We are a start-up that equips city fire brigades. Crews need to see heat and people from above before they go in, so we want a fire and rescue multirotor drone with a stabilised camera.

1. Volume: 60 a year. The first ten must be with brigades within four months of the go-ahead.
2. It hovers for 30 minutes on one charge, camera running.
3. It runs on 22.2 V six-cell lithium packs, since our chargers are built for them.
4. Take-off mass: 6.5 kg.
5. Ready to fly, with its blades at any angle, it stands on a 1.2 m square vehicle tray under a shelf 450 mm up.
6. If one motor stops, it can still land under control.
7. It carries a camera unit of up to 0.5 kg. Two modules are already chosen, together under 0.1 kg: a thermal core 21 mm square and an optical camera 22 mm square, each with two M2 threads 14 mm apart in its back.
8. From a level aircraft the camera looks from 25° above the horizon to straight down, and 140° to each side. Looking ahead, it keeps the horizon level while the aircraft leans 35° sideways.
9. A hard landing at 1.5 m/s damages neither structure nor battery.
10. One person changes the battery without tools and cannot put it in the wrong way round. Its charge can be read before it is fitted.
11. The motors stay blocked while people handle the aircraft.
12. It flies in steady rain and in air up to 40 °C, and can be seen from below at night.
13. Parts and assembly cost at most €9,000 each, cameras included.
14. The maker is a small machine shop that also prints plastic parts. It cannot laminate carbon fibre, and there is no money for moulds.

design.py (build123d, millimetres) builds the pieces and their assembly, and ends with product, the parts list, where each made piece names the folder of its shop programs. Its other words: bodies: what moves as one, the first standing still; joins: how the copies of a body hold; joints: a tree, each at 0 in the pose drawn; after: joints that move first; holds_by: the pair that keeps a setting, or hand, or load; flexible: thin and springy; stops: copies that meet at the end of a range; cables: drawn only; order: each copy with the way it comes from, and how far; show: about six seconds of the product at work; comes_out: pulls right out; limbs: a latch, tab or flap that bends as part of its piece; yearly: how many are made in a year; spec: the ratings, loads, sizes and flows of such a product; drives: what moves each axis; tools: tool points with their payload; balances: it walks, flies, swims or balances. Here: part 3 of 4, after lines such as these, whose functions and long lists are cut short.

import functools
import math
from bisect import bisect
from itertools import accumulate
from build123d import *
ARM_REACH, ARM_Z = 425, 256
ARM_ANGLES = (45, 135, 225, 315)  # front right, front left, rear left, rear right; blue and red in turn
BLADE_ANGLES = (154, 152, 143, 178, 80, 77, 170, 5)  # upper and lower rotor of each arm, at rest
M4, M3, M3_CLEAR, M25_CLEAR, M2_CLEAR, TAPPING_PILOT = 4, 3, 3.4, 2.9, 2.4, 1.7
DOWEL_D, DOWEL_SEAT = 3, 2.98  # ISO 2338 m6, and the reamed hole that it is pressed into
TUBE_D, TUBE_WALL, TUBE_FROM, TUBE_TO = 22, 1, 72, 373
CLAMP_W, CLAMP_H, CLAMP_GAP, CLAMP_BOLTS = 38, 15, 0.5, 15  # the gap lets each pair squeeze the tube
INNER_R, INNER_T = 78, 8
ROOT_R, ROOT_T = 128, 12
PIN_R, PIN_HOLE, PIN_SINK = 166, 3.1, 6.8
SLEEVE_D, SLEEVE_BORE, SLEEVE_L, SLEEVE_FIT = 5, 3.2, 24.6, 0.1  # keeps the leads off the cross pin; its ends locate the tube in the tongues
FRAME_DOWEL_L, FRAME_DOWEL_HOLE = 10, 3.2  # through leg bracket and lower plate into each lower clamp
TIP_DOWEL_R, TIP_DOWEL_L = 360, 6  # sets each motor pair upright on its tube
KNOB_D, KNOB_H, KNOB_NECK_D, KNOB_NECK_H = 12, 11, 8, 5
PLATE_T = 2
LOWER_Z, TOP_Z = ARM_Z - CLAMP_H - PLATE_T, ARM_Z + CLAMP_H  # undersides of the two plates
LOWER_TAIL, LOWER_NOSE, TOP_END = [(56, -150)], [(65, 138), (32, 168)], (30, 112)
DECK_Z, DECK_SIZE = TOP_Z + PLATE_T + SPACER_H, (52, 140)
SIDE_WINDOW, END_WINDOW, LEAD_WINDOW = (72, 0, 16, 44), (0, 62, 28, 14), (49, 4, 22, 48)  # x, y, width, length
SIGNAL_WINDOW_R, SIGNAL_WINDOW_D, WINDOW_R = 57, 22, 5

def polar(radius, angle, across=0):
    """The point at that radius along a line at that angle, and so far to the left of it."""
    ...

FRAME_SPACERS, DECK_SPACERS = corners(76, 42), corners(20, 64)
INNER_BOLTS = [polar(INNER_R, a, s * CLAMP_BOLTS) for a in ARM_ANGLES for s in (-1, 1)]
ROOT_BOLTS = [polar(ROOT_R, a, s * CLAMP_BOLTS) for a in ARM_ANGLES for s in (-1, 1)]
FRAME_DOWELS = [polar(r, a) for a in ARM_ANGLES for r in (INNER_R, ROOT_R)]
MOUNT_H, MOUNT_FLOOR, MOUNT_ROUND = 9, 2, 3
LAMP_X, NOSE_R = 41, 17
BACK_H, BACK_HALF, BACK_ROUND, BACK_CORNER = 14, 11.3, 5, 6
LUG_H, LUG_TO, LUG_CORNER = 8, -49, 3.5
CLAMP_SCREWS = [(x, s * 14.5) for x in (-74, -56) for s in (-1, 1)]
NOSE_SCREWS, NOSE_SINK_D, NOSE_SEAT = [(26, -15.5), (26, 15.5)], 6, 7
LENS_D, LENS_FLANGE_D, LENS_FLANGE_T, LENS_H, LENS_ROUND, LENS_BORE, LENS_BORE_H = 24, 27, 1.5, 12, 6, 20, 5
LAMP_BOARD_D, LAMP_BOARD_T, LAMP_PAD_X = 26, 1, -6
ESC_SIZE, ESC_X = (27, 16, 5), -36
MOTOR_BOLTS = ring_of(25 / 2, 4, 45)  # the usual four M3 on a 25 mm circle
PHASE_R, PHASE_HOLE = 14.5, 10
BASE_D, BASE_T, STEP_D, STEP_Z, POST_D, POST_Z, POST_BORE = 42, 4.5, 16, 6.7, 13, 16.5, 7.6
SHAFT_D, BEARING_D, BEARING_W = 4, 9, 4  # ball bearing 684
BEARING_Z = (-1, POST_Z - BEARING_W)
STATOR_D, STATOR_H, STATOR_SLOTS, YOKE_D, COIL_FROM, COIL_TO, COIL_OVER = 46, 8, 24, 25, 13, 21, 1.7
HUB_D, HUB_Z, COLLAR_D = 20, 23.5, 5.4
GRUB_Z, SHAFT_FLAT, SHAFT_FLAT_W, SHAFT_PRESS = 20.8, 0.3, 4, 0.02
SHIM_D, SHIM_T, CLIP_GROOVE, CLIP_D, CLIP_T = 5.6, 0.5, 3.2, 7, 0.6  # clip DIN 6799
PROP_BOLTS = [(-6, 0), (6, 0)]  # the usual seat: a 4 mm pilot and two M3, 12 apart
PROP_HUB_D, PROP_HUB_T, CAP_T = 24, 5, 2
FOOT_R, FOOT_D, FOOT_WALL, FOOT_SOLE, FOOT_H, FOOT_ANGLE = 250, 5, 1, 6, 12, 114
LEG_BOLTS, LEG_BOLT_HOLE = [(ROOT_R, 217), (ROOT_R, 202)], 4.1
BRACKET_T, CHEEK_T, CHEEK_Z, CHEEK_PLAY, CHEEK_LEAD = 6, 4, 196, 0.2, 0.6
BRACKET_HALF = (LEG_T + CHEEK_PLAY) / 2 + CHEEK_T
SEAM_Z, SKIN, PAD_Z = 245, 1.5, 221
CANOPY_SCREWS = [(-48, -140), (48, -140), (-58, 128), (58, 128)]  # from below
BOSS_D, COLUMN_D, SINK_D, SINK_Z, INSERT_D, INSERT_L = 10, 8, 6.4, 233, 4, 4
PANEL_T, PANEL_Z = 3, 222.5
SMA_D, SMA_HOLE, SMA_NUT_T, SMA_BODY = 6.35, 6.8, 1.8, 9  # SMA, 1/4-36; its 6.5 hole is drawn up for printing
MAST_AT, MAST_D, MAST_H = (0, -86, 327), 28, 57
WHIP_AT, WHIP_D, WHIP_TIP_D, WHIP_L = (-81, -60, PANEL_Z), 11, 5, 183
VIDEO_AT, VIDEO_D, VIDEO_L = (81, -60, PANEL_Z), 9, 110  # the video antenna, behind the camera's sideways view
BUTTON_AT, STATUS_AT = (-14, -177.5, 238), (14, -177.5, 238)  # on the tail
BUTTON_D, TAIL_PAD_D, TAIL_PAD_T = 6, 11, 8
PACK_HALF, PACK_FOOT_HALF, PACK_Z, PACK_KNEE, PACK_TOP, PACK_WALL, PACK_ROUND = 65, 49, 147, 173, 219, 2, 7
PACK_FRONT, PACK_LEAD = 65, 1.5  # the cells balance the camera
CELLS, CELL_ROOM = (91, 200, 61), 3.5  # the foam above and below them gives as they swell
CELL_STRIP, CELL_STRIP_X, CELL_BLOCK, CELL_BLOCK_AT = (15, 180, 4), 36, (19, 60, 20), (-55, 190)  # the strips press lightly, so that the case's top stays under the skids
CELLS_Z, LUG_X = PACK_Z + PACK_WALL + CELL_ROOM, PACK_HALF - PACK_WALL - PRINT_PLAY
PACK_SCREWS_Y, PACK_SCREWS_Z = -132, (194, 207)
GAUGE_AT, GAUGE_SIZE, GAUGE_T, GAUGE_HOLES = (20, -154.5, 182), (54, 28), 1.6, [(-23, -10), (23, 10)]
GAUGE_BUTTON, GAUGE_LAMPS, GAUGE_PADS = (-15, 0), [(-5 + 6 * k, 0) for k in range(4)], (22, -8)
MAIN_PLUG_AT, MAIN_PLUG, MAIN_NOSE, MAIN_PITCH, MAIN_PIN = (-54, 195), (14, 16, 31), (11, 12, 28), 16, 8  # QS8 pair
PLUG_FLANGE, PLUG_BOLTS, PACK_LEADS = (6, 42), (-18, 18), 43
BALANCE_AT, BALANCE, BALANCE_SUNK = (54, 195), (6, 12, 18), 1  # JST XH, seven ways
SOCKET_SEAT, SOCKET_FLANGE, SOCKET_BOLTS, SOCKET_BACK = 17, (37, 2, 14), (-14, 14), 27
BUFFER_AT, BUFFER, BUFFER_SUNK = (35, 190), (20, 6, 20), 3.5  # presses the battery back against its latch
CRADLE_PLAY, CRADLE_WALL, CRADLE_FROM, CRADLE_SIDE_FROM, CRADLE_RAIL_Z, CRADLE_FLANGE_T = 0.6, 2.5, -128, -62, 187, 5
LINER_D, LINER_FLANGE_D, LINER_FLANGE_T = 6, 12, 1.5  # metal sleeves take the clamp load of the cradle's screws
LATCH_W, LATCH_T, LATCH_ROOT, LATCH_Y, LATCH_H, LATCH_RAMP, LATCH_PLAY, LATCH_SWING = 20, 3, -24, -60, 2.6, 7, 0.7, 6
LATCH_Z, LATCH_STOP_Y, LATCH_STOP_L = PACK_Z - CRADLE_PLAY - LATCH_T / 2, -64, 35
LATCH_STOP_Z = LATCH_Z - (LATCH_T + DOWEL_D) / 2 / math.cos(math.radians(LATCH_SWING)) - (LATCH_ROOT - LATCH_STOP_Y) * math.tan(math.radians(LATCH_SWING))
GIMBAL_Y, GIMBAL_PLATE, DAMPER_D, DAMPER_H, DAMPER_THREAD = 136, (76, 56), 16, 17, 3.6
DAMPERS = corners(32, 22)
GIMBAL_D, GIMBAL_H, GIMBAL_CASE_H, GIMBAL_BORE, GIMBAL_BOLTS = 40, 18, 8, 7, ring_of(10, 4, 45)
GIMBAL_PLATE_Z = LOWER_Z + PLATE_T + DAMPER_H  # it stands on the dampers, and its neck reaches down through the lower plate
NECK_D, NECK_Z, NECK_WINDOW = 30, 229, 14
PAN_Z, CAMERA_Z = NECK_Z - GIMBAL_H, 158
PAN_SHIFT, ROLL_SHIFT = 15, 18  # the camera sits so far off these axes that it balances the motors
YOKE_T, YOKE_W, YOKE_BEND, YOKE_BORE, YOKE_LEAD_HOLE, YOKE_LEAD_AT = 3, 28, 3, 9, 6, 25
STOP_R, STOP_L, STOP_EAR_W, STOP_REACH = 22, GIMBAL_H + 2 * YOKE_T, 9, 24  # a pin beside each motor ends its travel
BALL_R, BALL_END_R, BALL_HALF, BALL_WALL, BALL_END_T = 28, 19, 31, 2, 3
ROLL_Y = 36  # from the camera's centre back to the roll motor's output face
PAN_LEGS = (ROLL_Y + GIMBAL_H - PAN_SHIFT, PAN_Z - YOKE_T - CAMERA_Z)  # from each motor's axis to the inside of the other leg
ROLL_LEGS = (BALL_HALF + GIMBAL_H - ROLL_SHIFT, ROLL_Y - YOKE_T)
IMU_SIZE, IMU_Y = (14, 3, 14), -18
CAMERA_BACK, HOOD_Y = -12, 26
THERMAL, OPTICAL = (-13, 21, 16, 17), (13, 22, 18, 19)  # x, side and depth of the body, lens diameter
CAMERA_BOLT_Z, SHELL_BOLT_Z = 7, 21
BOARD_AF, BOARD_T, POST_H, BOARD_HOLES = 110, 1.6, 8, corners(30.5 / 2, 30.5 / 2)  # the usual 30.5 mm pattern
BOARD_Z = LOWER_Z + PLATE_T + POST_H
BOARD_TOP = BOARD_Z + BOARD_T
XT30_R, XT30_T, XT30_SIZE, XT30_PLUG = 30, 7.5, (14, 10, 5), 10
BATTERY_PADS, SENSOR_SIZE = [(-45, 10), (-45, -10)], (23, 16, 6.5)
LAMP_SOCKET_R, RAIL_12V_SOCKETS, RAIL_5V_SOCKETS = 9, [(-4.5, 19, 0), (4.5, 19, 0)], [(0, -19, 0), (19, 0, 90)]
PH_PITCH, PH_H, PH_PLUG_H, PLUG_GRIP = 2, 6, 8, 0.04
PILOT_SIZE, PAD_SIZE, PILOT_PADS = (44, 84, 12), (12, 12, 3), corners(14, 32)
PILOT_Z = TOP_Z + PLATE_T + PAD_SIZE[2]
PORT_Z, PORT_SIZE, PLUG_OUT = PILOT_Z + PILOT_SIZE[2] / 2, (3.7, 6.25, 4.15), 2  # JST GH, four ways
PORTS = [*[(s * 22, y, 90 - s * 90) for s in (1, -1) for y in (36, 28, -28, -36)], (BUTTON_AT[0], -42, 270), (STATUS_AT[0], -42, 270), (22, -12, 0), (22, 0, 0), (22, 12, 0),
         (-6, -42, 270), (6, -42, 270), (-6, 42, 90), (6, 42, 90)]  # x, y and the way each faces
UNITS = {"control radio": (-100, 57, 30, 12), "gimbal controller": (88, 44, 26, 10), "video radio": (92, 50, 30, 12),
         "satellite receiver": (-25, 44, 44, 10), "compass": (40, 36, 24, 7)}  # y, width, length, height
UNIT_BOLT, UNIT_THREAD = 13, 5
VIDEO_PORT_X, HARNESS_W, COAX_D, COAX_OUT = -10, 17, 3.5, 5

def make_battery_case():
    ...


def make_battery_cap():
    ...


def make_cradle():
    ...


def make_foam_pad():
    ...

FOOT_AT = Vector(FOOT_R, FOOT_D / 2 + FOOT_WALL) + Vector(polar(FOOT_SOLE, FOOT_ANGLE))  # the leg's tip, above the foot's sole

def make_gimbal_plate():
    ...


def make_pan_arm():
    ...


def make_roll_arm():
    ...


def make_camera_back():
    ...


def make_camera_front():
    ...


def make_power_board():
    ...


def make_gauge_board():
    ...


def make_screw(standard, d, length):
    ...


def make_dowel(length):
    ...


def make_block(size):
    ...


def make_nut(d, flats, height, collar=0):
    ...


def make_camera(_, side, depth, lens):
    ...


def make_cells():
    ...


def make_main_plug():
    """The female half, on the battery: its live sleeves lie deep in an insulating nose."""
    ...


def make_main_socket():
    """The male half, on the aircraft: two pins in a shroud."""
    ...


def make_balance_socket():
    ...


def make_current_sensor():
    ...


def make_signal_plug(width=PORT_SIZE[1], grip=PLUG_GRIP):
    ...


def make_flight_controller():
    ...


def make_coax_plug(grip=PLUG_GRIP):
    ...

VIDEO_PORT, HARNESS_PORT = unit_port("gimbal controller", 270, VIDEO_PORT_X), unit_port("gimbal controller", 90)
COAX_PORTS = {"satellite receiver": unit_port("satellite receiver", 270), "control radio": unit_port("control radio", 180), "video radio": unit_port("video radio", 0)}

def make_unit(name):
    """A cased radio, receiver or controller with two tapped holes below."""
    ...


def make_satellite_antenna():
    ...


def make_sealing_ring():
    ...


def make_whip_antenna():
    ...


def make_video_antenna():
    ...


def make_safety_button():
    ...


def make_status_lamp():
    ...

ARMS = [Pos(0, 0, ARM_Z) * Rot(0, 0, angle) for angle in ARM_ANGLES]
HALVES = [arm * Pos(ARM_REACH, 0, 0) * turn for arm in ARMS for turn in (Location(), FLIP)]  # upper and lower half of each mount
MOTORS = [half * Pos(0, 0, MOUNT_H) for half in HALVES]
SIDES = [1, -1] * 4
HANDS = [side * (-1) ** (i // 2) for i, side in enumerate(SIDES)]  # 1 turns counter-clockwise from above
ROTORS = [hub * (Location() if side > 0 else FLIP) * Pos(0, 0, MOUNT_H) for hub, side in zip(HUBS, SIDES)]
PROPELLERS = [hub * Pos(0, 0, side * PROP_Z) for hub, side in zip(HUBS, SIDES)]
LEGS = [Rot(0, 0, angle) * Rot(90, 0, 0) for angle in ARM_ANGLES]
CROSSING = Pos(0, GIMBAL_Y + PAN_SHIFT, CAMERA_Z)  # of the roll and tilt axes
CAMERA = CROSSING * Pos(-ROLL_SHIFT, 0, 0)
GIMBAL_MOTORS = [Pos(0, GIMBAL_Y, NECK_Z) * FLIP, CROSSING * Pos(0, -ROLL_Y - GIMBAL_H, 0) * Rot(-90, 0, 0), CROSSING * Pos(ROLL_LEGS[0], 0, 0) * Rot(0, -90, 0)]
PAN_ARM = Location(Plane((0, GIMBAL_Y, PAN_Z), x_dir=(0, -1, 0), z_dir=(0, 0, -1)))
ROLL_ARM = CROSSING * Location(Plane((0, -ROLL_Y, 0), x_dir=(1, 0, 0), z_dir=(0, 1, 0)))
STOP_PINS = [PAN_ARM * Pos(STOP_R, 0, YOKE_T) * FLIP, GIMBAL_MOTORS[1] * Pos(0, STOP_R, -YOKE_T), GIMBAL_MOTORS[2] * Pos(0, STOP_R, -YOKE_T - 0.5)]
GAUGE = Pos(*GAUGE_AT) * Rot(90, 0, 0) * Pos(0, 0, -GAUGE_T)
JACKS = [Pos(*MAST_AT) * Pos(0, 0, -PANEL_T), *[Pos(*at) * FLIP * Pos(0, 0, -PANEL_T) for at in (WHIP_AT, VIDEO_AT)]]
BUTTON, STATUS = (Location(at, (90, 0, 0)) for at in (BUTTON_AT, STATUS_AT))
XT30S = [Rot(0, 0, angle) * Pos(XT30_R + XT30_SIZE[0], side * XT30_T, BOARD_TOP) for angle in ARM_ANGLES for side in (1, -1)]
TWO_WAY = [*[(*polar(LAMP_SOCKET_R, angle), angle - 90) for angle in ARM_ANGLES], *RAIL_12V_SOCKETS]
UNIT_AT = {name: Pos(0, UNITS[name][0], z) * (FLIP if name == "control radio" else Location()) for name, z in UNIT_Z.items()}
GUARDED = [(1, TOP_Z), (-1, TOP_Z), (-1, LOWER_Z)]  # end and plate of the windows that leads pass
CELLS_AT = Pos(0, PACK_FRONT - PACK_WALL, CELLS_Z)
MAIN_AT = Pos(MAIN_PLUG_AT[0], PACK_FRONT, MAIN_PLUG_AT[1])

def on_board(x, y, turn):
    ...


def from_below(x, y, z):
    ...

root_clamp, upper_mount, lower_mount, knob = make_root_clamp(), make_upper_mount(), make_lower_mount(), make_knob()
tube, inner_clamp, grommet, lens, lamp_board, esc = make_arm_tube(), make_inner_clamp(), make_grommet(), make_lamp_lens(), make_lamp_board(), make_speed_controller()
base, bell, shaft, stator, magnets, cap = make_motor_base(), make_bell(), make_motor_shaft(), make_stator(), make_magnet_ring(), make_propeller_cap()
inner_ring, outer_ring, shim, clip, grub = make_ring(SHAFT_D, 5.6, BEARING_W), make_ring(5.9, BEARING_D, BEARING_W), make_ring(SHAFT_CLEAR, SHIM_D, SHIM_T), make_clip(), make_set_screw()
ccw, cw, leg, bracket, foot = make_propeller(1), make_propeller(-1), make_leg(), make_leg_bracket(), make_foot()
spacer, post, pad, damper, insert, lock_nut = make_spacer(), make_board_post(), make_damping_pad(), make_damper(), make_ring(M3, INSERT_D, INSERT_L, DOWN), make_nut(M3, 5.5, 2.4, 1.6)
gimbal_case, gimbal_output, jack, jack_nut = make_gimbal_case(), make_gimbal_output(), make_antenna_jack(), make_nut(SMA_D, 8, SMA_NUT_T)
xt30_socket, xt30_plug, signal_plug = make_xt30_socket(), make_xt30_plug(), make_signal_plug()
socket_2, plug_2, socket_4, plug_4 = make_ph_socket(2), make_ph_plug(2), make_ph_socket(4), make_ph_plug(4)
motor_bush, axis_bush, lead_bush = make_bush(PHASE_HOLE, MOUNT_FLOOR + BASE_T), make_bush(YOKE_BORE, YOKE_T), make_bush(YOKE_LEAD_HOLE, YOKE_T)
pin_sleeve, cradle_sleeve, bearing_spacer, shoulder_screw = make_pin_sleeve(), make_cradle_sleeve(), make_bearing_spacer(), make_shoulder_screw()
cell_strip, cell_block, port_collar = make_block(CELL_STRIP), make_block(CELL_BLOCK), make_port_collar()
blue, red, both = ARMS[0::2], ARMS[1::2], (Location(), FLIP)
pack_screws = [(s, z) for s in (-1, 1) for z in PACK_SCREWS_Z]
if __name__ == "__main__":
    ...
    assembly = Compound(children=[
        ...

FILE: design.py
        *[from_below(x, y, SINK_Z) * make_screw("ISO4762", 3, 12) for x, y in CANOPY_SCREWS],  # Canopy screw
        *[Pos(x, y, LOWER_Z + PLATE_T) * spacer for x, y in FRAME_SPACERS],  # Spacer
        *[Pos(x, y, TOP_Z + PLATE_T) * spacer for x, y in DECK_SPACERS],  # Spacer
        *[Pos(x, y, TOP_Z + PLATE_T) * make_screw("ISO7380", 3, 8) for x, y in FRAME_SPACERS],  # Spacer screw
        *[from_below(x, y, TOP_Z) * make_screw("ISO7380", 3, 8) for x, y in DECK_SPACERS],  # Spacer screw
        *[Pos(x, y, DECK_Z + PLATE_T) * make_screw("ISO7380", 3, 8) for x, y in DECK_SPACERS],  # Spacer screw
        *[arm * tube for arm in ARMS],  # Arm tube
        *[arm * Pos(x, 0, 0) * Rot(0, turn, 0) * grommet for arm in ARMS for x, turn in ((TUBE_FROM, -90), (TUBE_TO, 90))],  # Grommet
        *[arm * Pos(PIN_R, 0, -SLEEVE_L / 2) * pin_sleeve for arm in ARMS],  # Pin sleeve
        *[arm * Pos(INNER_R, 0, 0) * turn * inner_clamp for arm in ARMS for turn in both],  # Inner clamp
        *[arm * Pos(ROOT_R, 0, 0) * turn * root_clamp for arm in blue for turn in both],  # Blue root clamp
        *[arm * Pos(ROOT_R, 0, 0) * turn * root_clamp for arm in red for turn in both],  # Red root clamp
        *[Pos(x, y, TOP_Z + PLATE_T) * make_screw("ISO4762", 3, 40) for x, y in INNER_BOLTS + ROOT_BOLTS],  # Clamp screw
        *[Pos(x, y, LOWER_Z - BRACKET_T + 0.5) * make_dowel(FRAME_DOWEL_L) for x, y in FRAME_DOWELS],  # Frame dowel
        *[arm * Pos(PIN_R, 0, CLAMP_H) * make_screw("ISO10642", 3, 40) for arm in ARMS],  # Cross pin
        *[arm * Pos(PIN_R, 0, -CLAMP_H - KNOB_H) * knob for arm in blue],  # Blue knob
        *[arm * Pos(PIN_R, 0, -CLAMP_H - KNOB_H) * knob for arm in red],  # Red knob
        *[half * upper_mount for half in HALVES[0::4]],  # Blue upper mount
        *[half * lower_mount for half in HALVES[1::4]],  # Blue lower mount
        *[half * upper_mount for half in HALVES[2::4]],  # Red upper mount
        *[half * lower_mount for half in HALVES[3::4]],  # Red lower mount
        *[half * Pos(x, y, z) * make_screw("ISO4762", 3, 16) for half in HALVES[0::2] for spots, z in ((CLAMP_SCREWS, LUG_H), (NOSE_SCREWS, NOSE_SEAT)) for x, y in spots],  # Mount screw
        *[half * Pos(TIP_DOWEL_R - ARM_REACH, 0, BACK_H - TIP_DOWEL_L) * make_dowel(TIP_DOWEL_L) for half in HALVES[1::2]],  # Tip dowel
        *[half * Pos(LAMP_X, 0, MOUNT_H - MOUNT_FLOOR) * lens for half in HALVES[1::2]],  # Lamp lens
        *[half * Pos(LAMP_X, 0, MOUNT_H - MOUNT_FLOOR - LENS_FLANGE_T - LAMP_BOARD_T) * lamp_board for half in HALVES[1::2]],  # Lamp board
        *[half * Pos(ESC_X, 0, MOUNT_H - MOUNT_FLOOR) * esc for half in HALVES],  # Speed controller
        *[half * from_below(x, y, MOUNT_H - MOUNT_FLOOR) * make_screw("ISO7380", 3, 6) for half in HALVES for x, y in MOTOR_BOLTS],  # Motor screw
        *[motor * from_below(-PHASE_R, 0, -MOUNT_FLOOR) * motor_bush for motor in MOTORS],  # Motor bush
        *[motor * base for motor in MOTORS],  # Motor base
        *[motor * stator for motor in MOTORS],  # Stator
        *[motor * Pos(0, 0, z) * outer_ring for motor in MOTORS for z in BEARING_Z],  # Bearing outer ring
        *[rotor * Pos(0, 0, z) * inner_ring for rotor in ROTORS for z in BEARING_Z],  # Bearing inner ring
        *[rotor * Pos(0, 0, BEARING_Z[0] + BEARING_W) * bearing_spacer for rotor in ROTORS],  # Bearing spacer
        *[rotor * bell for rotor in ROTORS],  # Bell
        *[rotor * magnets for rotor in ROTORS],  # Magnet ring
        *[rotor * shaft for rotor in ROTORS],  # Motor shaft
        *[rotor * Pos(0, SHAFT_D / 2 - SHAFT_FLAT + 6, GRUB_Z) * Rot(-90, 0, 0) * grub for rotor in ROTORS],  # Grub screw
        *[rotor * Pos(0, 0, BEARING_Z[0] - SHIM_T) * shim for rotor in ROTORS],  # Shim
        *[rotor * Pos(0, 0, BEARING_Z[0] - SHIM_T - CLIP_T) * clip for rotor in ROTORS],  # Clip
        *[place * ccw for place, hand in zip(PROPELLERS, HANDS) if hand > 0],  # CCW propeller
        *[place * cw for place, hand in zip(PROPELLERS, HANDS) if hand < 0],  # CW propeller
        *[rotor * Pos(0, 0, HUB_Z + PROP_HUB_T) * cap for rotor in ROTORS],  # Propeller cap
        *[rotor * Pos(x, y, HUB_Z + PROP_HUB_T + CAP_T) * make_screw("ISO7380", 3, 12) for rotor in ROTORS for x, y in PROP_BOLTS],  # Propeller screw
        *[Rot(0, 0, angle) * Pos(ROOT_R, 0, 0) * bracket for angle in ARM_ANGLES],  # Leg bracket
        *[place * leg for place in LEGS],  # Leg
        *[place * Pos(x, y, BRACKET_HALF) * make_screw("ISO7380", 4, 16) for place in LEGS for x, y in LEG_BOLTS],  # Leg screw
        *[place * Pos(FOOT_AT) * Rot(0, 0, FOOT_ANGLE) * foot for place in LEGS],  # Foot
        Location() * make_cradle(),  # Cradle-1
        *[Pos(x, y, PAD_Z - CRADLE_FLANGE_T) * cradle_sleeve for x, y in FRAME_SPACERS],  # Cradle sleeve
        *[from_below(x, y, PAD_Z - CRADLE_FLANGE_T - LINER_FLANGE_T) * make_screw("ISO4762", 3, 35) for x, y in FRAME_SPACERS],  # Cradle screw
        Location((-LATCH_STOP_L / 2, LATCH_STOP_Y, LATCH_STOP_Z), (0, 90, 0)) * make_dowel(LATCH_STOP_L),  # Latch stop-1
        Pos(BUFFER_AT[0], PACK_FRONT + LATCH_PLAY + BUFFER_SUNK - BUFFER[1] / 2, BUFFER_AT[1]) * make_block(BUFFER),  # Buffer-1
        MAIN_AT * make_main_socket(),  # Battery socket-1
        MAIN_AT * make_main_plug(),  # Battery plug-1
        *[MAIN_AT * Pos(0, 0, z) * Rot(-90, 0, 0) * make_screw("ISO7380", 2.5, 6) for z in PLUG_BOLTS],  # Plug screw
        Pos(BALANCE_AT[0], PACK_FRONT - BALANCE_SUNK, BALANCE_AT[1]) * make_balance_socket(),  # Balance socket-1
        Location() * make_battery_case(),  # Battery case-1
        Location() * make_battery_cap(),  # Battery cap-1
        CELLS_AT * make_cells(),  # Cells-1
        *[CELLS_AT * Pos(s * CELL_STRIP_X, -CELLS[1] / 2, (CELLS[2] + up * (CELLS[2] + CELL_STRIP[2])) / 2) * cell_strip for up in (-1, 1) for s in (-1, 1)],  # Cell strip
        *[Pos(s * (CELLS[0] + CELL_BLOCK[0]) / 2, *CELL_BLOCK_AT) * cell_block for s in (-1, 1)],  # Cell block
        CELLS_AT * Pos(0, -CELLS[1], CELLS[2] / 2) * Rot(90, 0, 0) * make_foam_pad(),  # Foam pad-1
        GAUGE * make_gauge_board(),  # Gauge board-1
        *[GAUGE * from_below(x, y, 0) * make_screw("TAPPING", 2.2, 6.5) for x, y in GAUGE_HOLES],  # Tapping screw
        *[Pos(s * LUG_X, PACK_SCREWS_Y, z) * Rot(0, 90 * s, 0) * insert for s, z in pack_screws],  # Insert
        *[Pos(s * PACK_HALF, PACK_SCREWS_Y, z) * Rot(0, 90 * s, 0) * make_screw("ISO7380", 3, 6) for s, z in pack_screws],  # Case screw
        *[MAIN_AT * Pos(x, SOCKET_SEAT, 0) * Rot(-90, 0, 0) * insert for x in SOCKET_BOLTS],  # Insert
        *[MAIN_AT * Pos(x, SOCKET_SEAT, 0) * Rot(-90, 0, 0) * shoulder_screw for x in SOCKET_BOLTS],  # Socket screw

        Pos(0, 0, BOARD_Z) * make_power_board(),  # Power board-1
        *[Pos(x, y, LOWER_Z + PLATE_T) * post for x, y in BOARD_HOLES],  # Board post
        *[Pos(x, y, BOARD_TOP) * make_screw("ISO7380", 3, 16) for x, y in BOARD_HOLES],  # Board screw
        *[from_below(x, y, LOWER_Z) * lock_nut for x, y in BOARD_HOLES],  # Lock nut
        Pos(*BATTERY_PADS[0], BOARD_Z) * make_current_sensor(),  # Current sensor-1
        *[place * xt30_socket for place in XT30S],  # Power socket
        *[place * xt30_plug for place in XT30S],  # Power plug
        *[on_board(*at) * socket_2 for at in TWO_WAY],  # Two-way socket
        *[on_board(*at) * plug_2 for at in TWO_WAY],  # Two-way plug
        *[on_board(*at) * socket_4 for at in RAIL_5V_SOCKETS],  # Four-way socket
        *[on_board(*at) * plug_4 for at in RAIL_5V_SOCKETS],  # Four-way plug
        *[Pos(x, y, TOP_Z + PLATE_T) * pad for x, y in PILOT_PADS],  # Damping pad
        Pos(0, 0, PILOT_Z) * make_flight_controller(),  # Flight controller-1
        *[Pos(x, y, PORT_Z) * Rot(0, 0, way) * signal_plug for x, y, way in PORTS],  # Signal plug
        UNIT_AT["control radio"] * make_unit("control radio"),  # Control radio-1
        UNIT_AT["gimbal controller"] * make_unit("gimbal controller"),  # Gimbal controller-1
        UNIT_AT["video radio"] * make_unit("video radio"),  # Video radio-1
        UNIT_AT["satellite receiver"] * make_unit("satellite receiver"),  # Satellite receiver-1
        UNIT_AT["compass"] * make_unit("compass"),  # Compass-1
        *[place * from_below(s * UNIT_BOLT, 0, -PLATE_T) * make_screw("ISO7380", 3, 6) for place in UNIT_AT.values() for s in (-1, 1)],  # Unit screw
        UNIT_AT["gimbal controller"] * VIDEO_PORT * signal_plug,  # Video plug-1
        UNIT_AT["gimbal controller"] * HARNESS_PORT * make_signal_plug(HARNESS_W),  # Harness plug-1
        *[UNIT_AT[name] * place * make_coax_plug() for name, place in COAX_PORTS.items()],  # Coax plug
        *[place * jack for place in JACKS],  # Antenna jack
        *[place * Pos(0, 0, PANEL_T) * jack_nut for place in JACKS],  # Jack nut
        Pos(*MAST_AT) * Pos(0, 0, 0.6) * make_sealing_ring(),  # Sealing ring-1
        Pos(*MAST_AT) * make_satellite_antenna(),  # Satellite antenna-1
        JACKS[1] * Pos(0, 0, PANEL_T + SMA_NUT_T) * make_whip_antenna(),  # Whip antenna-1
        JACKS[2] * Pos(0, 0, PANEL_T + SMA_NUT_T) * make_video_antenna(),  # Video antenna-1
        BUTTON * make_safety_button(),  # Safety button-1
        BUTTON * from_below(0, 0, -TAIL_PAD_T) * make_nut(BUTTON_D, 10, 3),  # Button nut-1
        STATUS * Pos(0, 0, -PANEL_T - 1) * make_status_lamp(),  # Status lamp-1
        Pos(0, GIMBAL_Y, 0) * make_gimbal_plate(),  # Gimbal plate-1
        *[Pos(x, GIMBAL_Y + y, LOWER_Z + PLATE_T) * damper for x, y in DAMPERS],  # Damper
        *[Pos(x, GIMBAL_Y + y, GIMBAL_PLATE_Z + PLATE_T) * make_screw("ISO7380", 3, 5) for x, y in DAMPERS],  # Damper screw
        *[from_below(x, GIMBAL_Y + y, LOWER_Z) * make_screw("ISO7380", 3, 5) for x, y in DAMPERS],  # Damper screw
        *[motor * gimbal_case for motor in GIMBAL_MOTORS],  # Gimbal motor case
        *[motor * gimbal_output for motor in GIMBAL_MOTORS],  # Gimbal motor output
        *[motor * from_below(x, y, -YOKE_T) * make_screw("ISO7380", 2.5, 6) for motor in GIMBAL_MOTORS for x, y in GIMBAL_BOLTS],  # Gimbal screw
        *[motor * Pos(x, y, GIMBAL_H + YOKE_T) * make_screw("ISO7380", 2.5, 6) for motor in GIMBAL_MOTORS for x, y in GIMBAL_BOLTS],  # Gimbal screw
        PAN_ARM * make_pan_arm(),  # Pan arm-1
        ROLL_ARM * make_roll_arm(),  # Roll arm-1
        *[place * make_dowel(STOP_L) for place in STOP_PINS],  # Stop pin
        *[motor * Pos(0, 0, GIMBAL_H + YOKE_T) * axis_bush for motor in GIMBAL_MOTORS[:2]],  # Axis bush
        *[motor * from_below(0, 0, -YOKE_T) * axis_bush for motor in GIMBAL_MOTORS[1:]],  # Axis bush
        *[arm * Pos(reach + YOKE_T, 0, YOKE_T + rise - YOKE_LEAD_AT) * Rot(0, 90, 0) * lead_bush for arm, (reach, rise) in ((PAN_ARM, PAN_LEGS), (ROLL_ARM, ROLL_LEGS))],  # Lead bush
        CAMERA * make_camera_back(),  # Camera back-1
        CAMERA * make_camera_front(),  # Camera front-1
        CAMERA * Pos(0, IMU_Y + IMU_SIZE[1] / 2, 0) * make_block(IMU_SIZE),  # Camera gyroscope-1
        CAMERA * Pos(THERMAL[0], CAMERA_BACK, 0) * Rot(-90, 0, 0) * make_camera(*THERMAL),  # Thermal camera-1
        CAMERA * Pos(OPTICAL[0], CAMERA_BACK, 0) * Rot(-90, 0, 0) * make_camera(*OPTICAL),  # Optical camera-1
        *[CAMERA * Pos(x, CAMERA_BACK - BALL_END_T, s * CAMERA_BOLT_Z) * Rot(90, 0, 0) * make_screw("ISO4762", 2, 6) for x, *_ in (THERMAL, OPTICAL) for s in (-1, 1)],  # Camera screw
        *[CAMERA * Pos(0, -BALL_END_T, s * SHELL_BOLT_Z) * Rot(90, 0, 0) * make_screw("TAPPING", 2.2, 9.5) for s in (-1, 1)],  # Shell screw
    ])


# ================================================================ wiring
def lead(d, colour, points, place=Location(), body="frame"):
    """A cable that runs straight from point to point, with a bend of 3.4 diameters' radius at each; a fourth value names the body that carries a point."""
    spots = [(place * Pos(*p[:3])).position for p in points]
    owners = [p[3] if len(p) > 3 else body for p in points]
    ways = [(b - a).normalized() for a, b in zip(spots, spots[1:])]
    through = [(owners[0], spots[0], ways[0])]
    for owner, spot, before, after in zip(owners[1:], spots[1:], ways, ways[1:]):
        run = max(3.4 * d * math.tan(math.radians(before.get_angle(after)) / 2), 0.6)
        if (spot - before * run - through[-1][1]).dot(before) > 0.5:
            through.append((owner, spot - before * run, before))
        through.append((owner, spot + after * run, after))
    if (spots[-1] - through[-1][1]).dot(ways[-1]) < 0.5:
        through.pop()
    through.append((owners[-1], spots[-1], ways[-1]))
    return {"d": d, "finish": f"{colour} rubber", "through": [[owner, [round(v, 2) for v in at], [round(v, 3) for v in way]] for owner, at, way in through]}


def port(k, out=0):
    """Where the lead leaves the flight controller's k-th plug, or so much further out."""
    x, y, way = PORTS[k]
    dx, dy = polar(PLUG_OUT + out, way)
    return x + dx, y + dy, PORT_Z


PLUG_TOP, LOFT_Z = BOARD_TOP + PH_PLUG_H, BOARD_TOP + PH_PLUG_H + 7  # small leads cross the board at this height


def arm_leads(k):
    arm, leads, esc_in, esc_z = ARMS[k], [], ARM_REACH + ESC_X - ESC_SIZE[0] / 2, MOUNT_H - MOUNT_FLOOR - 2.5
    plug_r, pin_z, lamp_x = XT30_R + XT30_SIZE[0] + XT30_PLUG, BOARD_TOP + XT30_SIZE[2] / 2 - ARM_Z, ARM_REACH + LAMP_X + LAMP_PAD_X
    for s, half in zip((1, -1), HALVES[2 * k:]):
        for colour, pin in (("red", -2.5), ("black", 2.5)):  # 16 AWG
            t, z = s * XT30_T + pin, -1.6 * s * pin
            leads.append(lead(2.8, colour, [(plug_r, t, pin_z), (plug_r + 3.5, t, pin_z), (TUBE_FROM - 4, s * 4.8, z), (PIN_R + 30, s * 4.8, z),
                                            (TUBE_TO - 40, -z, s * esc_z), (esc_in, -z, s * esc_z)], arm))
        near = (s > 0) == (k % 2 == 0)
        number = (0, 4, 7, 3)[k] + (0 if near else (1, 1, -1, -1)[k])
        to_pilot = [tuple((arm.inverse() * Pos(*port(number, out))).position) for out in (0, 7)]
        leads.append(lead(1.4, "white", [*to_pilot, (SIGNAL_WINDOW_R + 2, s * 3, PORT_Z - ARM_Z), (SIGNAL_WINDOW_R + 2, s * 3.5, 6.7), (PIN_R + 30, s * 3.5, 6.7),
                                         (TUBE_TO - 40, 0, s * esc_z), (esc_in, 0, s * esc_z)], arm))
        for y, colour in ((-2.3, "black"), (0, "red"), (2.3, "yellow")):  # the motor's three phases, 18 AWG in silicone
            leads.append(lead(2.3, colour, [(ESC_X + ESC_SIZE[0] / 2, y, esc_z - 1.2), (0.5 - PHASE_R, y, esc_z - 1.2), (0.5 - PHASE_R, y, MOUNT_H + STEP_Z - COIL_OVER)], half))
    for y, colour in ((1.2, "red"), (-1.2, "black")):  # the lamp; red is pin 1 of its plug, +12 V
        leads.append(lead(1, colour, [(LAMP_SOCKET_R, y, PLUG_TOP - ARM_Z), (LAMP_SOCKET_R, y, LOFT_Z - ARM_Z), (plug_r - 8, y, LOFT_Z - ARM_Z), (TUBE_FROM - 4, y, 0),
                                      (ROOT_R, y, 0), (PIN_R - 10, 3 * y, 0), (PIN_R + 10, 3 * y, 0), (PIN_R + 40, y, 0), (lamp_x, y, 0),
                                      (lamp_x, y, LAMP_BOARD_T + LENS_FLANGE_T + MOUNT_FLOOR - MOUNT_H)], arm))
    return leads


def battery_leads():
    (x, z), leads, under, (balance_x, balance_z) = MAIN_PLUG_AT, [], BOARD_Z - 21.5, BALANCE_AT
    for colour, s, (pad_x, pad_y) in zip(("red", "black"), (1, -1), BATTERY_PADS):  # 8 AWG in silicone
        start = (x + 3.4 * s, PACK_FRONT + SOCKET_BACK - 4)
        leads.append(lead(6.3, colour, [(*start, z + MAIN_PITCH / 2 + 2), (*start, under), (start[0], 55 if s > 0 else 30, under), (pad_x, pad_y, under), (pad_x, pad_y, BOARD_Z)]))
        leads.append(lead(6.3, colour, [(x, PACK_FRONT - PACK_WALL - back, z + s * MAIN_PITCH / 2) for back in (MAIN_PLUG[1], PACK_LEADS)], body="battery"))
        pad = (GAUGE_AT[0] + GAUGE_PADS[0], GAUGE_AT[2] + GAUGE_PADS[1] + 1.5 * s)
        leads.append(lead(1, colour, [(CELLS[0] / 2, -120, pad[1]), (51, -120, pad[1]), (51, -136, pad[1]), (pad[0], -147, pad[1]), (pad[0], GAUGE_AT[1] + GAUGE_T, pad[1])], body="battery"))
    taps = [(balance_x, PACK_FRONT - BALANCE_SUNK - BALANCE[1], balance_z), (balance_x, 30, balance_z), (CELLS[0] / 2, 30, balance_z)]
    return [*leads, lead(2.4, "grey", taps, body="battery")]


def centre_leads():
    on_lower, on_top, on_deck, window = LOWER_Z + PLATE_T + 5, TOP_Z + PLATE_T + 6, DECK_Z + PLATE_T + 4, END_WINDOW[1]
    tail, rear = LOWER_TAIL[0][1] - 5, {name: y - length / 2 for name, (y, _, length, _) in UNITS.items()}
    (ax, ay, _), (bx, by, _), (gx, gy, _), (vx, vy, _) = *RAIL_5V_SOCKETS, *RAIL_12V_SOCKETS
    radio_y, radio_z, jack_z, mast_z = UNITS["control radio"][0], LOWER_Z - 7, PANEL_Z + PANEL_T + 5.5, MAST_AT[2] - PANEL_T - 7.5
    receiver, radio, video = ((UNIT_AT[name] * place * Pos(COAX_OUT, 0, 0)).position for name, place in COAX_PORTS.items())
    return [
        lead(1.8, "red", [(ax, ay, PLUG_TOP), (ax, ay, LOFT_Z), (6, -window, LOFT_Z), (6, -window, PORT_Z), port(14)]),  # first 5 V supply, volts and amperes
        lead(1.8, "red", [(bx, by, PLUG_TOP), (bx, by, LOFT_Z), (SIDE_WINDOW[0], by, LOFT_Z), (SIDE_WINDOW[0], by, PORT_Z), port(11)]),  # second 5 V supply
        lead(1.8, "red", [(gx, gy, PLUG_TOP), (gx, gy, LOFT_Z), (gx, window + 4, LOFT_Z), (gx, window + 4, on_lower), (gx, rear["gimbal controller"], on_lower)]),  # 12 V
        lead(1.8, "red", [(vx, vy, PLUG_TOP), (vx, vy, LOFT_Z), (10, window, LOFT_Z), (10, window, on_top), (10, rear["video radio"], on_top)]),  # 12 V
        lead(1.8, "grey", [port(16), (6, window + 2, PORT_Z), (6, window + 2, on_lower), (6, rear["gimbal controller"], on_lower)]),  # gimbal commands
        lead(1.8, "grey", [port(15), (-6, rear["video radio"], PORT_Z)]),  # flight data for the video link
        lead(1.8, "grey", [(VIDEO_PORT_X, y, z) for y, z in ((rear["gimbal controller"] - PLUG_OUT, on_lower), (window, on_lower), (window, on_top - 1), (rear["video radio"], on_top - 1))]),  # video
        lead(1.8, "grey", [port(13), (-6, -window - 2, PORT_Z), (-6, -window - 2, radio_z), (-6, radio_y + UNITS["control radio"][2] / 2, radio_z)]),
        lead(1.8, "grey", [port(10), port(10, 14), (port(10, 14)[0], -12, on_deck), (UNITS["satellite receiver"][1] / 2, -12, on_deck)]),
        lead(1.8, "grey", [port(12), port(12, 14), (port(12, 14)[0], UNITS["compass"][0], on_deck), (UNITS["compass"][1] / 2, UNITS["compass"][0], on_deck)]),
        # each antenna's coaxial lead has a loop, so that its shell comes off far enough to unplug it
        lead(1.8, "black", [(0, MAST_AT[1] + 3, mast_z), (0, -window, mast_z), (34, -window, receiver.Z), (34, -122, 292), (-34, -122, 292), (-34, -window, receiver.Z), (0, -window, receiver.Z), tuple(receiver)]),
        lead(1.8, "black", [(WHIP_AT[0] + 3, WHIP_AT[1], jack_z), (-56, WHIP_AT[1], jack_z), (-58, -128, jack_z), (-44, -128, radio_z), (-44, radio_y, radio.Z), tuple(radio)]),
        lead(1.8, "black", [(VIDEO_AT[0], VIDEO_AT[1] + 3, jack_z), (VIDEO_AT[0], VIDEO_AT[1] + 7, jack_z), (88, -38, jack_z), (88, 12, jack_z), (88, 12, video.Z), (74, 12, video.Z),
                            (50, video.Y, video.Z), tuple(video)]),
        *[lead(1, colour, [(x + dx, y + inside, z), (x + dx, tail, z), (x + dx, tail, PORT_Z), (x + dx, port(k)[1], PORT_Z)])
          for (x, y, z), inside, k in ((BUTTON_AT, TAIL_PAD_T + 6, 8), (STATUS_AT, PANEL_T + 1, 9)) for dx, colour in ((-1.2, "red"), (1.2, "black"))],
    ]


def gimbal_leads():
    """Each passes down the hollow shafts of the motors before it, and twists there."""
    out_y, out_z = UNITS["gimbal controller"][0] + UNITS["gimbal controller"][2] / 2 + PLUG_OUT - GIMBAL_Y - PAN_SHIFT, LOWER_Z + PLATE_T + 5 - CAMERA_Z
    under, upright, side = PAN_LEGS[1] - 3.5, -ROLL_Y - GIMBAL_H, ROLL_LEGS[0] + YOKE_T + 3.5
    back, front, pan_case, roll_case, tilt_case = upright - YOKE_T - 3.5, -ROLL_Y + YOKE_T + 2, -PAN_SHIFT - 17.5, upright + 3.5, ROLL_LEGS[0] - 4.5
    gap, sensor = BALL_HALF - BALL_END_T - 2 - ROLL_SHIFT, (-ROLL_SHIFT, IMU_Y + IMU_SIZE[1] / 2)

    def to_pan(x):
        return [(x, out_y, out_z), (x, -PAN_SHIFT, out_z), (x, -PAN_SHIFT, under, "pan"), (x, -30, under, "pan")]

    def to_roll(x):
        return [*to_pan(x), (x, -46, YOKE_LEAD_AT, "pan"), (x, back, YOKE_LEAD_AT, "pan"), (x, back, x, "pan"), (x, front, x, "roll"), (14, front, x, "roll")]

    def to_tilt(x):
        return [*to_roll(x), (24, -YOKE_LEAD_AT, x, "roll"), (side, -YOKE_LEAD_AT, x, "roll"), (side, 0, x, "roll")]

    return [lead(1.2, "black", points, CROSSING, owner) for owner, points in (
        ("frame", [(-4, out_y, out_z), (-4, pan_case, out_z), (-4, pan_case, NECK_Z - CAMERA_Z)]),
        ("frame", [*to_pan(2.7), (6, roll_case, under, "pan"), (6, roll_case, GIMBAL_D / 2 - 0.9, "pan")]),
        ("frame", [*to_roll(-1.4), (tilt_case, front + 4, -1.4, "roll"), (tilt_case, -GIMBAL_D / 2, -1.4, "roll")]),
        ("frame", [*to_tilt(0), (OPTICAL[0] + OPTICAL[1] / 2 - ROLL_SHIFT, 0, 0, "tilt")]),
        ("frame", [*to_tilt(1.4), (gap, 0, 1.4, "tilt"), (gap, 0, 14, "tilt"), (*sensor, 14, "tilt"), (*sensor, IMU_SIZE[2] / 2, "tilt")]),
        ("tilt", [(x - ROLL_SHIFT, -4, 0) for x in (THERMAL[0] + THERMAL[1] / 2, OPTICAL[0] - OPTICAL[1] / 2)]))]


# ================================================================ the product
def copies(name, i=0, count=1):
    """The i-th batch of so many copies of a piece."""
    return [f"{name}-{count * i + n + 1}" for n in range(count)]


def one(name, i=0):
    return f"{name}-{i + 1}"


def tinted(name, k, count=1):
    """The copies of a blue or red piece on arm k."""
    return copies(f"{('Blue', 'Red')[k % 2]} {name}", k // 2, count)


def mount(i):
    return tinted(("upper mount", "lower mount")[i % 2], i // 2)[0]


def propeller(i):
    return one("CCW propeller" if HANDS[i] > 0 else "CW propeller", i // 2)


def put(names, way=(0, 0, 1), travel=30):
    return {"put": [names] if isinstance(names, str) else names, "from": [round(v, 4) for v in way], "travel": travel}


def first(name):
    return {"put": [name]}


def group(name, *steps):
    return {"group": name, "steps": list(steps)}


def rings(i):
    return [one("Bearing outer ring", i), one("Bearing inner ring", i)]


def mount_steps(i):
    """One half of a mount with its motor and speed controller."""
    up, down = (0, 0, SIDES[i]), (0, 0, -SIDES[i])
    turn = lambda angle: (*polar(1, BLADE_ANGLES[i] + SIDES[i] * angle), 0)
    lower = [put(one("Lamp lens", i // 2), down), put(one("Lamp board", i // 2), down), put(one("Tip dowel", i // 2), up)] if i % 2 else []
    return [
        group(f"bell {i + 1}", first(one("Bell", i)), put(one("Magnet ring", i), down), put(one("Motor shaft", i), down, 40), put(one("Grub screw", i), turn(90))),
        group(f"motor {i + 1}", first(one("Motor base", i)), put(rings(2 * i), down), put(one("Bearing spacer", i), up), put(rings(2 * i + 1), up), put(one("Stator", i), up),
              put(f"@bell {i + 1}", up), put(one("Shim", i), down), put(one("Clip", i), turn(180))),
        group(f"mount {i + 1}", first(mount(i)), put(f"@motor {i + 1}", up), put(copies("Motor screw", i, 4), down), put(one("Motor bush", i), down),
              put(one("Speed controller", i), down), *lower)]


def arm_steps(k):
    out, back = (*polar(1, ARM_ANGLES[k]), 0), (*polar(-1, ARM_ANGLES[k]), 0)
    return [*mount_steps(2 * k), *mount_steps(2 * k + 1),
            group(f"arm {k + 1}", first(one("Arm tube", k)), put(one("Pin sleeve", k)), put(one("Grommet", 2 * k), back), put(one("Grommet", 2 * k + 1), out),
                  put(f"@mount {2 * k + 2}", BELOW, 40), put(f"@mount {2 * k + 1}", ABOVE, 40), put(copies("Mount screw", k, 6)))]


def tapped(d, pitch, spots, start, end):
    return [{"male": False, "d": d, "pitch": pitch, "from": [x, y, start], "to": [x, y, end]} for x, y in spots]


def made(folder, material, finish, **more):
    return {"folder": folder, "material": material, "finish": finish, **more}


def bought(name, finish, grams, **more):
    return {"bought": name, "finish": finish, "grams": grams, **more}


def unit(name, grams):
    return bought(name, "dark grey paint", grams, threads=tapped(M3, 0.5, [(-UNIT_BOLT, 0), (UNIT_BOLT, 0)], 0, UNIT_THREAD))


ABOVE, BELOW, AHEAD, BEHIND, RIGHT, LEFT = (0, 0, 1), (0, 0, -1), (0, 1, 0), (0, -1, 0), (1, 0, 0), (-1, 0, 0)
ALLOY, HARD_ALLOY, LAMINATE, NYLON = "aluminium 6061-T6", "aluminium 7075-T6", "phenolic laminate", "PA12"
ORANGE, WHITE, BLACK, CARBON = "#f26a28 paint", "#f0f1f6 paint", "#18191b paint", "#202124 plastic"
DARK, BLUE, RED = "#18191b anodised", "#1c4370 anodised", "#b8201e anodised"
ROTOR_NAMES = [f"{corner} {level} rotor" for corner in ("front right", "front left", "rear left", "rear right") for level in ("upper", "lower")]
MOTOR_SET, GIMBAL_MOTOR = "frameless brushless outer-rotor motor 46 x 8, 24N28P, 340 rpm/V, 6S 25 A", "gimbal motor 40 x 18, 12 V, 0.1 N m, hollow shaft, magnetic encoder"
SMA_PITCH = 0.706
BOARD_PLUGS = (("Power", 8), ("Two-way", 6), ("Four-way", 2))
CELL_FOAM = [*copies("Cell strip", 0, 4), *copies("Cell block", 0, 2)]
# Machine screws are class 10.9 in black zinc flake; each one in a metal thread, and each knob, goes on with medium thread locker.
# The screws that draw a clamp or a motor mount shut on its tube are tightened to 0.8 N m. Sealant closes each motor bush round its leads.
SCREWS = {"Canopy screw": "ISO4762 M3x12", "Spacer screw": "ISO7380 M3x8", "Clamp screw": "ISO4762 M3x40", "Cross pin": "ISO10642 M3x40", "Mount screw": "ISO4762 M3x16",
          "Motor screw": "ISO7380 M3x6", "Grub screw": "ISO4026 M3x6", "Propeller screw": "ISO7380 M3x12", "Leg screw": "ISO7380 M4x16", "Cradle screw": "ISO4762 M3x35",
          "Case screw": "ISO7380 M3x6", "Plug screw": "ISO7380 M2.5x6", "Board screw": "ISO7380 M3x16", "Unit screw": "ISO7380 M3x6", "Damper screw": "ISO7380 M3x5",
          "Gimbal screw": "ISO7380 M2.5x6", "Camera screw": "ISO4762 M2x6"}
STANDARD = {"Tapping screw": "TAPPING 2.2x6.5", "Shell screw": "TAPPING 2.2x9.5", "Lock nut": "ISO10511 M3", "Insert": "INSERT M3x4", "Button nut": "ISO4035 M6x0.75",
            "Sealing ring": "ORING 20x1.5", "Bearing outer ring": "BEARING 684", "Bearing inner ring": "BEARING 684",
            **{name: f"ISO2338 {DOWEL_D}x{length}" for name, length in (("Tip dowel", TIP_DOWEL_L), ("Frame dowel", FRAME_DOWEL_L), ("Stop pin", STOP_L), ("Latch stop", LATCH_STOP_L))}}

product = {
    "name": "Fire and rescue multirotor, coaxial X8",
    "yearly": 60,
    "pieces": {
        "Canopy": made("canopy", NYLON, ORANGE),
        "Right grille": made("right_grille", NYLON, BLACK),
        "Left grille": made("left_grille", NYLON, BLACK),
        "Lower hull": made("lower_hull", NYLON, ORANGE),
        "Cradle": made("cradle", NYLON, ORANGE),
        "Battery case": made("battery_case", NYLON, WHITE),
        "Battery cap": made("battery_cap", NYLON, WHITE),
        "Camera back": made("camera_back", NYLON, BLACK),
        "Camera front": made("camera_front", NYLON, BLACK),
        "Lower plate": made("lower_plate", HARD_ALLOY, DARK),
        "Top plate": made("top_plate", HARD_ALLOY, DARK),
        "Deck": made("deck", LAMINATE, CARBON),
        "Gimbal plate": made("gimbal_plate", NYLON, BLACK),
        "Spacer": made("spacer", ALLOY, "aluminium"),
        "Board post": made("board_post", "acetal (POM)", "white plastic"),
        "Pin sleeve": made("pin_sleeve", "acetal (POM)", "white plastic"),
        "Cradle sleeve": made("cradle_sleeve", ALLOY, "aluminium"),
        "Arm tube": made("arm_tube", HARD_ALLOY, DARK),
        "Inner clamp": made("inner_clamp", ALLOY, DARK),
        **{f"{colour} {name}": made(name.replace(" ", "_"), ALLOY, finish) for colour, finish in (("Blue", BLUE), ("Red", RED)) for name in ("root clamp", "knob", "upper mount", "lower mount")},
        "Lamp lens": made("lamp_lens", "PC", "#efe6e0 plastic"),
        "Motor base": made("motor_base", ALLOY, DARK),
        "Bell": made("bell", HARD_ALLOY, DARK),
        "Motor shaft": made("motor_shaft", "stainless steel 420", "stainless steel"),
        "Bearing spacer": made("bearing_spacer", ALLOY, "aluminium"),
        "Propeller cap": made("propeller_cap", ALLOY, "aluminium"),
        "Leg": made("leg", HARD_ALLOY, DARK),
        "Leg bracket": made("leg_bracket", HARD_ALLOY, DARK),
        "Pan arm": made("pan_arm", "aluminium 5052-H32", DARK),
        "Roll arm": made("roll_arm", "aluminium 5052-H32", DARK),
        "Foam pad": made("foam_pad", "foam", "dark grey foam"),
        "Damping pad": made("damping_pad", "foam", "dark grey foam"),
        "Power board": made("power_board", "FR4", "green plastic"),
        "Lamp board": made("lamp_board", "FR4", "white plastic"),
        "Gauge board": made("gauge_board", "FR4", "black plastic"),
        **{name: {"bought": standard, "finish": "#202124 zinc flake"} for name, standard in SCREWS.items()},
        **{name: {"bought": standard} for name, standard in STANDARD.items()},
        "Clip": {"bought": "DIN6799 3.2", "flexible": True},
        "Shim": bought("shim washer 4 x 5.6 x 0.5", "stainless steel", 0.05, material="stainless steel 304"),
        "Socket screw": bought("shoulder screw 4 x 2.2, M3", "stainless steel", 1.2, material="stainless steel 304", threads=[{"male": True, "d": M3, "pitch": 0.5, "from": [0, 0, 0], "to": [0, 0, -INSERT_L]}]),
        "Stator": bought(MOTOR_SET, "copper", 75),
        "Magnet ring": bought(MOTOR_SET, BLACK, 30),
        "CCW propeller": bought("carbon propeller 18 x 6.1 inch, counter-clockwise", "#4a4c52 plastic", 31, material="carbon fibre"),
        "CW propeller": bought("carbon propeller 18 x 6.1 inch, clockwise", "#4a4c52 plastic", 31, material="carbon fibre"),
        "Speed controller": bought("brushless speed controller 6S 40 A, potted, with heat spreader and two 220 uF polymer capacitors", "#1f3a66 plastic", 12),
        "Grommet": bought("open grommet for a 20 mm bore", "black rubber", 0.7, material="rubber"),
        "Motor bush": bought("rubber cable bush 10 x 6.5", "black rubber", 0.15, material="rubber"),
        "Axis bush": bought("rubber cable bush 9 x 3", "black rubber", 0.1, material="rubber"),
        "Lead bush": bought("rubber cable bush 6 x 3", "black rubber", 0.05, material="rubber"),
        "Plate bush": bought("rubber cable bush 22 x 2", "black rubber", 0.2, material="rubber"),
        **{f"{name} guard": bought("rubber edge strip for 2 mm sheet, cut to length", "black rubber", 0.3, material="rubber") for name in ("End", "Side", "Lead")},
        "Foot": bought("rubber end cap 8 x 5 with a solid 6 mm sole", "black rubber", 1.2, material="rubber"),
        "Buffer": bought("self-adhesive sponge rubber pad 20 x 20 x 6", "dark grey foam", 0.5, material="foam"),
        "Port collar": bought("self-adhesive closed-cell sponge rubber sheet 3 mm, cut to shape", "dark grey foam", 0.4, material="foam"),
        "Cell strip": bought("self-adhesive soft closed-cell foam tape 15 x 4, 15 kPa at 25%, cut to length", "dark grey foam", 1, material="foam"),
        "Cell block": bought("self-adhesive foam strip 19 x 20, cut to length", "dark grey foam", 1.5, material="foam"),
        **{f"{side} membrane": bought("self-adhesive waterproof vent membrane, ePTFE on fleece, cut to length", "black fabric", 0.2, flexible=True) for side in ("Right", "Left")},
        "Cells": bought("semi-solid lithium polymer pack 6S 22.2 V 27 Ah, 5C lasting and 10C peak, with protection and balancing board, 200 A fuse and thermistor", "#3a4658 plastic", 2450),
        "Battery plug": bought("QS8-S anti-spark panel plug, female, 120 A lasting, 300 A peak", "black plastic", 22, threads=[
            {"male": False, "d": 2.5, "pitch": 0.45, "from": [0, -PACK_WALL, z], "to": [0, -PACK_WALL - UNIT_THREAD, z]} for z in PLUG_BOLTS]),
        "Battery socket": bought("QS8 panel socket, male, 120 A lasting, 300 A peak", "black plastic", 20),
        "Balance socket": bought("JST XH housing, 7 ways", "white plastic", 0.8),
        "Current sensor": bought("Hall-effect ring current sensor 250 A, 5 V", "#24408c plastic", 6),
        "Power socket": bought("XT30PW board socket, 30 A peak", "yellow plastic", 1.5),
        "Power plug": bought("XT30U plug, 30 A peak", "yellow plastic", 1),
        "Two-way socket": bought("JST PH header, 2 ways", "white plastic", 0.2),
        "Two-way plug": bought("JST PH housing, 2 ways", "white plastic", 0.1),
        "Four-way socket": bought("JST PH header, 4 ways", "white plastic", 0.3),
        "Four-way plug": bought("JST PH housing, 4 ways", "white plastic", 0.2),
        "Signal plug": bought("JST GH housing, 4 ways", "white plastic", 0.1),
        "Video plug": bought("JST GH housing, 4 ways", "white plastic", 0.1),
        "Harness plug": bought("JST SHD housing, 30 ways", "white plastic", 0.4),
        "Coax plug": bought("MMCX plug, straight", "brass", 0.5),
        "Flight controller": bought("flight controller 5 V 2.5 W with two gyroscopes, accelerometers and barometer", "dark grey paint", 49),
        "Control radio": unit("control and telemetry radio 5 V 1 W", 25),
        "Gimbal controller": unit("three-axis gimbal controller with video encoder 12 V, 4 W at rest and 1.2 A at most", 20),
        "Video radio": unit("video radio 12 V 5 W", 40),
        "Satellite receiver": unit("satellite receiver 5 V 0.5 W", 25),
        "Compass": unit("compass module 5 V 0.1 W", 8),
        "Antenna jack": bought("SMA bulkhead jack, right angle", "brass", 4, material="brass C360", threads=[{"male": True, "d": SMA_D, "pitch": SMA_PITCH, "from": [0, 0, 0], "to": [0, 0, 11]}]),
        "Jack nut": bought("SMA nut 1/4-36", "brass", 0.4, material="brass C360", threads=tapped(SMA_D, SMA_PITCH, [(0, 0)], 0, SMA_NUT_T)),
        "Satellite antenna": bought("helical satellite antenna 28 x 57, SMA", "#1c1c20 plastic", 25, threads=tapped(SMA_D, SMA_PITCH, [(0, 0)], SMA_NUT_T + 0.2, 9)),
        "Whip antenna": bought("whip antenna 183 mm, SMA", "#141414 plastic", 20, threads=tapped(SMA_D, SMA_PITCH, [(0, 0)], 0, 7)),
        "Video antenna": bought("dipole antenna 2.4 GHz, 110 mm, SMA", "#141414 plastic", 8, threads=tapped(SMA_D, SMA_PITCH, [(0, 0)], 0, 7)),
        "Safety button": bought("sealed panel push button 6 mm, 5 V", "stainless steel", 3, threads=[{"male": True, "d": BUTTON_D, "pitch": 0.75, "from": [0, 0, 0], "to": [0, 0, -TAIL_PAD_T - 4]}]),
        "Status lamp": bought("status LED 5 mm, 5 V", "red plastic", 0.3),
        # The four dampers carry the 0.4 kg camera unit at about 13 Hz, a quarter of the rotors' speed in hover.
        "Damper": bought("hollow silicone ball damper 16 x 17, 0.7 N/mm, M3 both ends", "#4a78c0 rubber", 1.5,
                         threads=[*tapped(M3, 0.5, [(0, 0)], 0, DAMPER_THREAD), *tapped(M3, 0.5, [(0, 0)], DAMPER_H, DAMPER_H - DAMPER_THREAD)]),
        "Gimbal motor case": bought(GIMBAL_MOTOR, BLACK, 40, threads=tapped(2.5, 0.45, GIMBAL_BOLTS, 0, UNIT_THREAD)),
        "Gimbal motor output": bought(GIMBAL_MOTOR, BLACK, 30, threads=tapped(2.5, 0.45, GIMBAL_BOLTS, GIMBAL_H, GIMBAL_H - UNIT_THREAD)),
        "Camera gyroscope": bought("inertial sensor module for gimbals, gyroscope and accelerometer, 5 V 0.05 W", "green plastic", 1),
        "Thermal camera": bought("thermal camera core 640 x 512 with lens, 5 V 1 W", "#30343a paint", 35, threads=tapped(2, 0.4, [(0, -CAMERA_BOLT_Z), (0, CAMERA_BOLT_Z)], 0, 4)),
        "Optical camera": bought("optical camera module 4K with lens, 5 V 1.5 W", "#30343a paint", 40, threads=tapped(2, 0.4, [(0, -CAMERA_BOLT_Z), (0, CAMERA_BOLT_Z)], 0, 4)),
    },
    "bodies": {
        "frame": ["Lower plate-1"],
        **{name: [*[one(piece, i) for piece in ("Bell", "Magnet ring", "Motor shaft", "Bearing spacer", "Grub screw", "Shim", "Clip", "Propeller cap")], propeller(i),
                  *copies("Bearing inner ring", i, 2), *copies("Propeller screw", i, 2)] for i, name in enumerate(ROTOR_NAMES)},
        "pan": ["Gimbal motor output-1", "Pan arm-1", *copies("Stop pin", 0, 2), "Axis bush-1", "Axis bush-3", "Lead bush-1", "Gimbal motor case-2", *copies("Gimbal screw", 3, 4), *copies("Gimbal screw", 1, 4)],
        "roll": ["Gimbal motor output-2", "Roll arm-1", "Stop pin-3", "Axis bush-2", "Axis bush-4", "Lead bush-2", "Gimbal motor case-3", *copies("Gimbal screw", 4, 4), *copies("Gimbal screw", 2, 4)],
        "tilt": ["Gimbal motor output-3", "Camera back-1", "Camera front-1", "Thermal camera-1", "Optical camera-1", "Camera gyroscope-1",
                 *copies("Gimbal screw", 5, 4), *copies("Camera screw", 0, 4), *copies("Shell screw", 0, 2)],
        "battery": ["Battery case-1", "Battery cap-1", "Cells-1", "Foam pad-1", "Battery plug-1", "Balance socket-1", "Gauge board-1", *CELL_FOAM,
                    *copies("Plug screw", 0, 2), *copies("Tapping screw", 0, 2), *copies("Insert", 1, 4), *copies("Case screw", 0, 4)],
    },
    "joins": [
        *[join for i in range(8) for join in (
            [one("Stator", i), one("Motor base", i), "glue"], [one("Magnet ring", i), one("Bell", i), "glue"], [one("Motor shaft", i), one("Bell", i), "press"],
            [one("Speed controller", i), mount(i), "glue"], [one("Motor bush", i), one("Motor base", i), "press"], [one("Grommet", i), one("Arm tube", i // 2), "press"])],
        *[[one("Bearing outer ring", i), one("Motor base", i // 2), "press"] for i in range(16)],
        *[[one("Frame dowel", i), one("Leg bracket", i // 2), "press"] for i in range(8)],
        *[[one("Stop pin", i), arm, "press"] for i, arm in enumerate(("Pan arm-1", "Pan arm-1", "Roll arm-1"))],
        *[join for k in range(4) for join in (
            [one("Lamp lens", k), mount(2 * k + 1), "glue"], [one("Lamp board", k), one("Lamp lens", k), "glue"], [one("Foot", k), one("Leg", k), "glue"],
            [one("Plate bush", k), "Top plate-1", "press"], [one("Pin sleeve", k), one("Arm tube", k), "press"], [one("Tip dowel", k), mount(2 * k + 1), "press"])],
        *[[bush, arm, "press"] for k, arm in enumerate(("Pan arm-1", "Roll arm-1")) for bush in (one("Axis bush", k), one("Axis bush", k + 2), one("Lead bush", k))],
        *[[one("End guard", k), "Top plate-1" if z == TOP_Z else "Lower plate-1", "glue"] for k, (_, z) in enumerate(GUARDED)], ["Side guard-1", "Top plate-1", "glue"],
        *[[f"{side} membrane-1", f"{side} grille-1", "glue"] for side in ("Right", "Left")],
        *[[one("Port collar", i), ("Canopy-1", "Lower hull-1")[i % 2], "glue"] for i in range(8)],
        ["Lead guard-1", "Lower plate-1", "glue"], ["Right grille-1", "Canopy-1", "glue"], ["Left grille-1", "Canopy-1", "glue"], ["Status lamp-1", "Lower hull-1", "glue"],
        ["Balance socket-1", "Battery case-1", "glue"], ["Latch stop-1", "Cradle-1", "glue"], ["Camera gyroscope-1", "Camera back-1", "glue"], ["Current sensor-1", "Power board-1", "solder"],
        *[[one(f"{kind} socket", i), "Power board-1", "solder"] for kind, count in BOARD_PLUGS for i in range(count)],
        # The foam pads are self-adhesive and peel off
        *[[pad, other, "glue"] for pad in copies("Damping pad", 0, 4) for other in ("Top plate-1", "Flight controller-1")],
        *[[pad, "Cells-1", "glue"] for pad in ("Foam pad-1", *CELL_FOAM)], ["Buffer-1", "Cradle-1", "glue"],
        # The knurled inserts are melted in with a hot tip
        *[[one("Insert", i), ("Canopy-1", "Battery cap-1", "Cradle-1")[i // 4], "press"] for i in range(10)],
        # Plugs hold by their own contacts and latches, and come out by hand
        *[[one(f"{kind} plug", i), one(f"{kind} socket", i), "press"] for kind, count in BOARD_PLUGS for i in range(count)],
        *[[plug, "Flight controller-1", "press"] for plug in copies("Signal plug", 0, len(PORTS))],
        ["Video plug-1", "Gimbal controller-1", "press"], ["Harness plug-1", "Gimbal controller-1", "press"],
        ["Coax plug-1", "Satellite receiver-1", "press"], ["Coax plug-2", "Control radio-1", "press"], ["Coax plug-3", "Video radio-1", "press"],
    ],
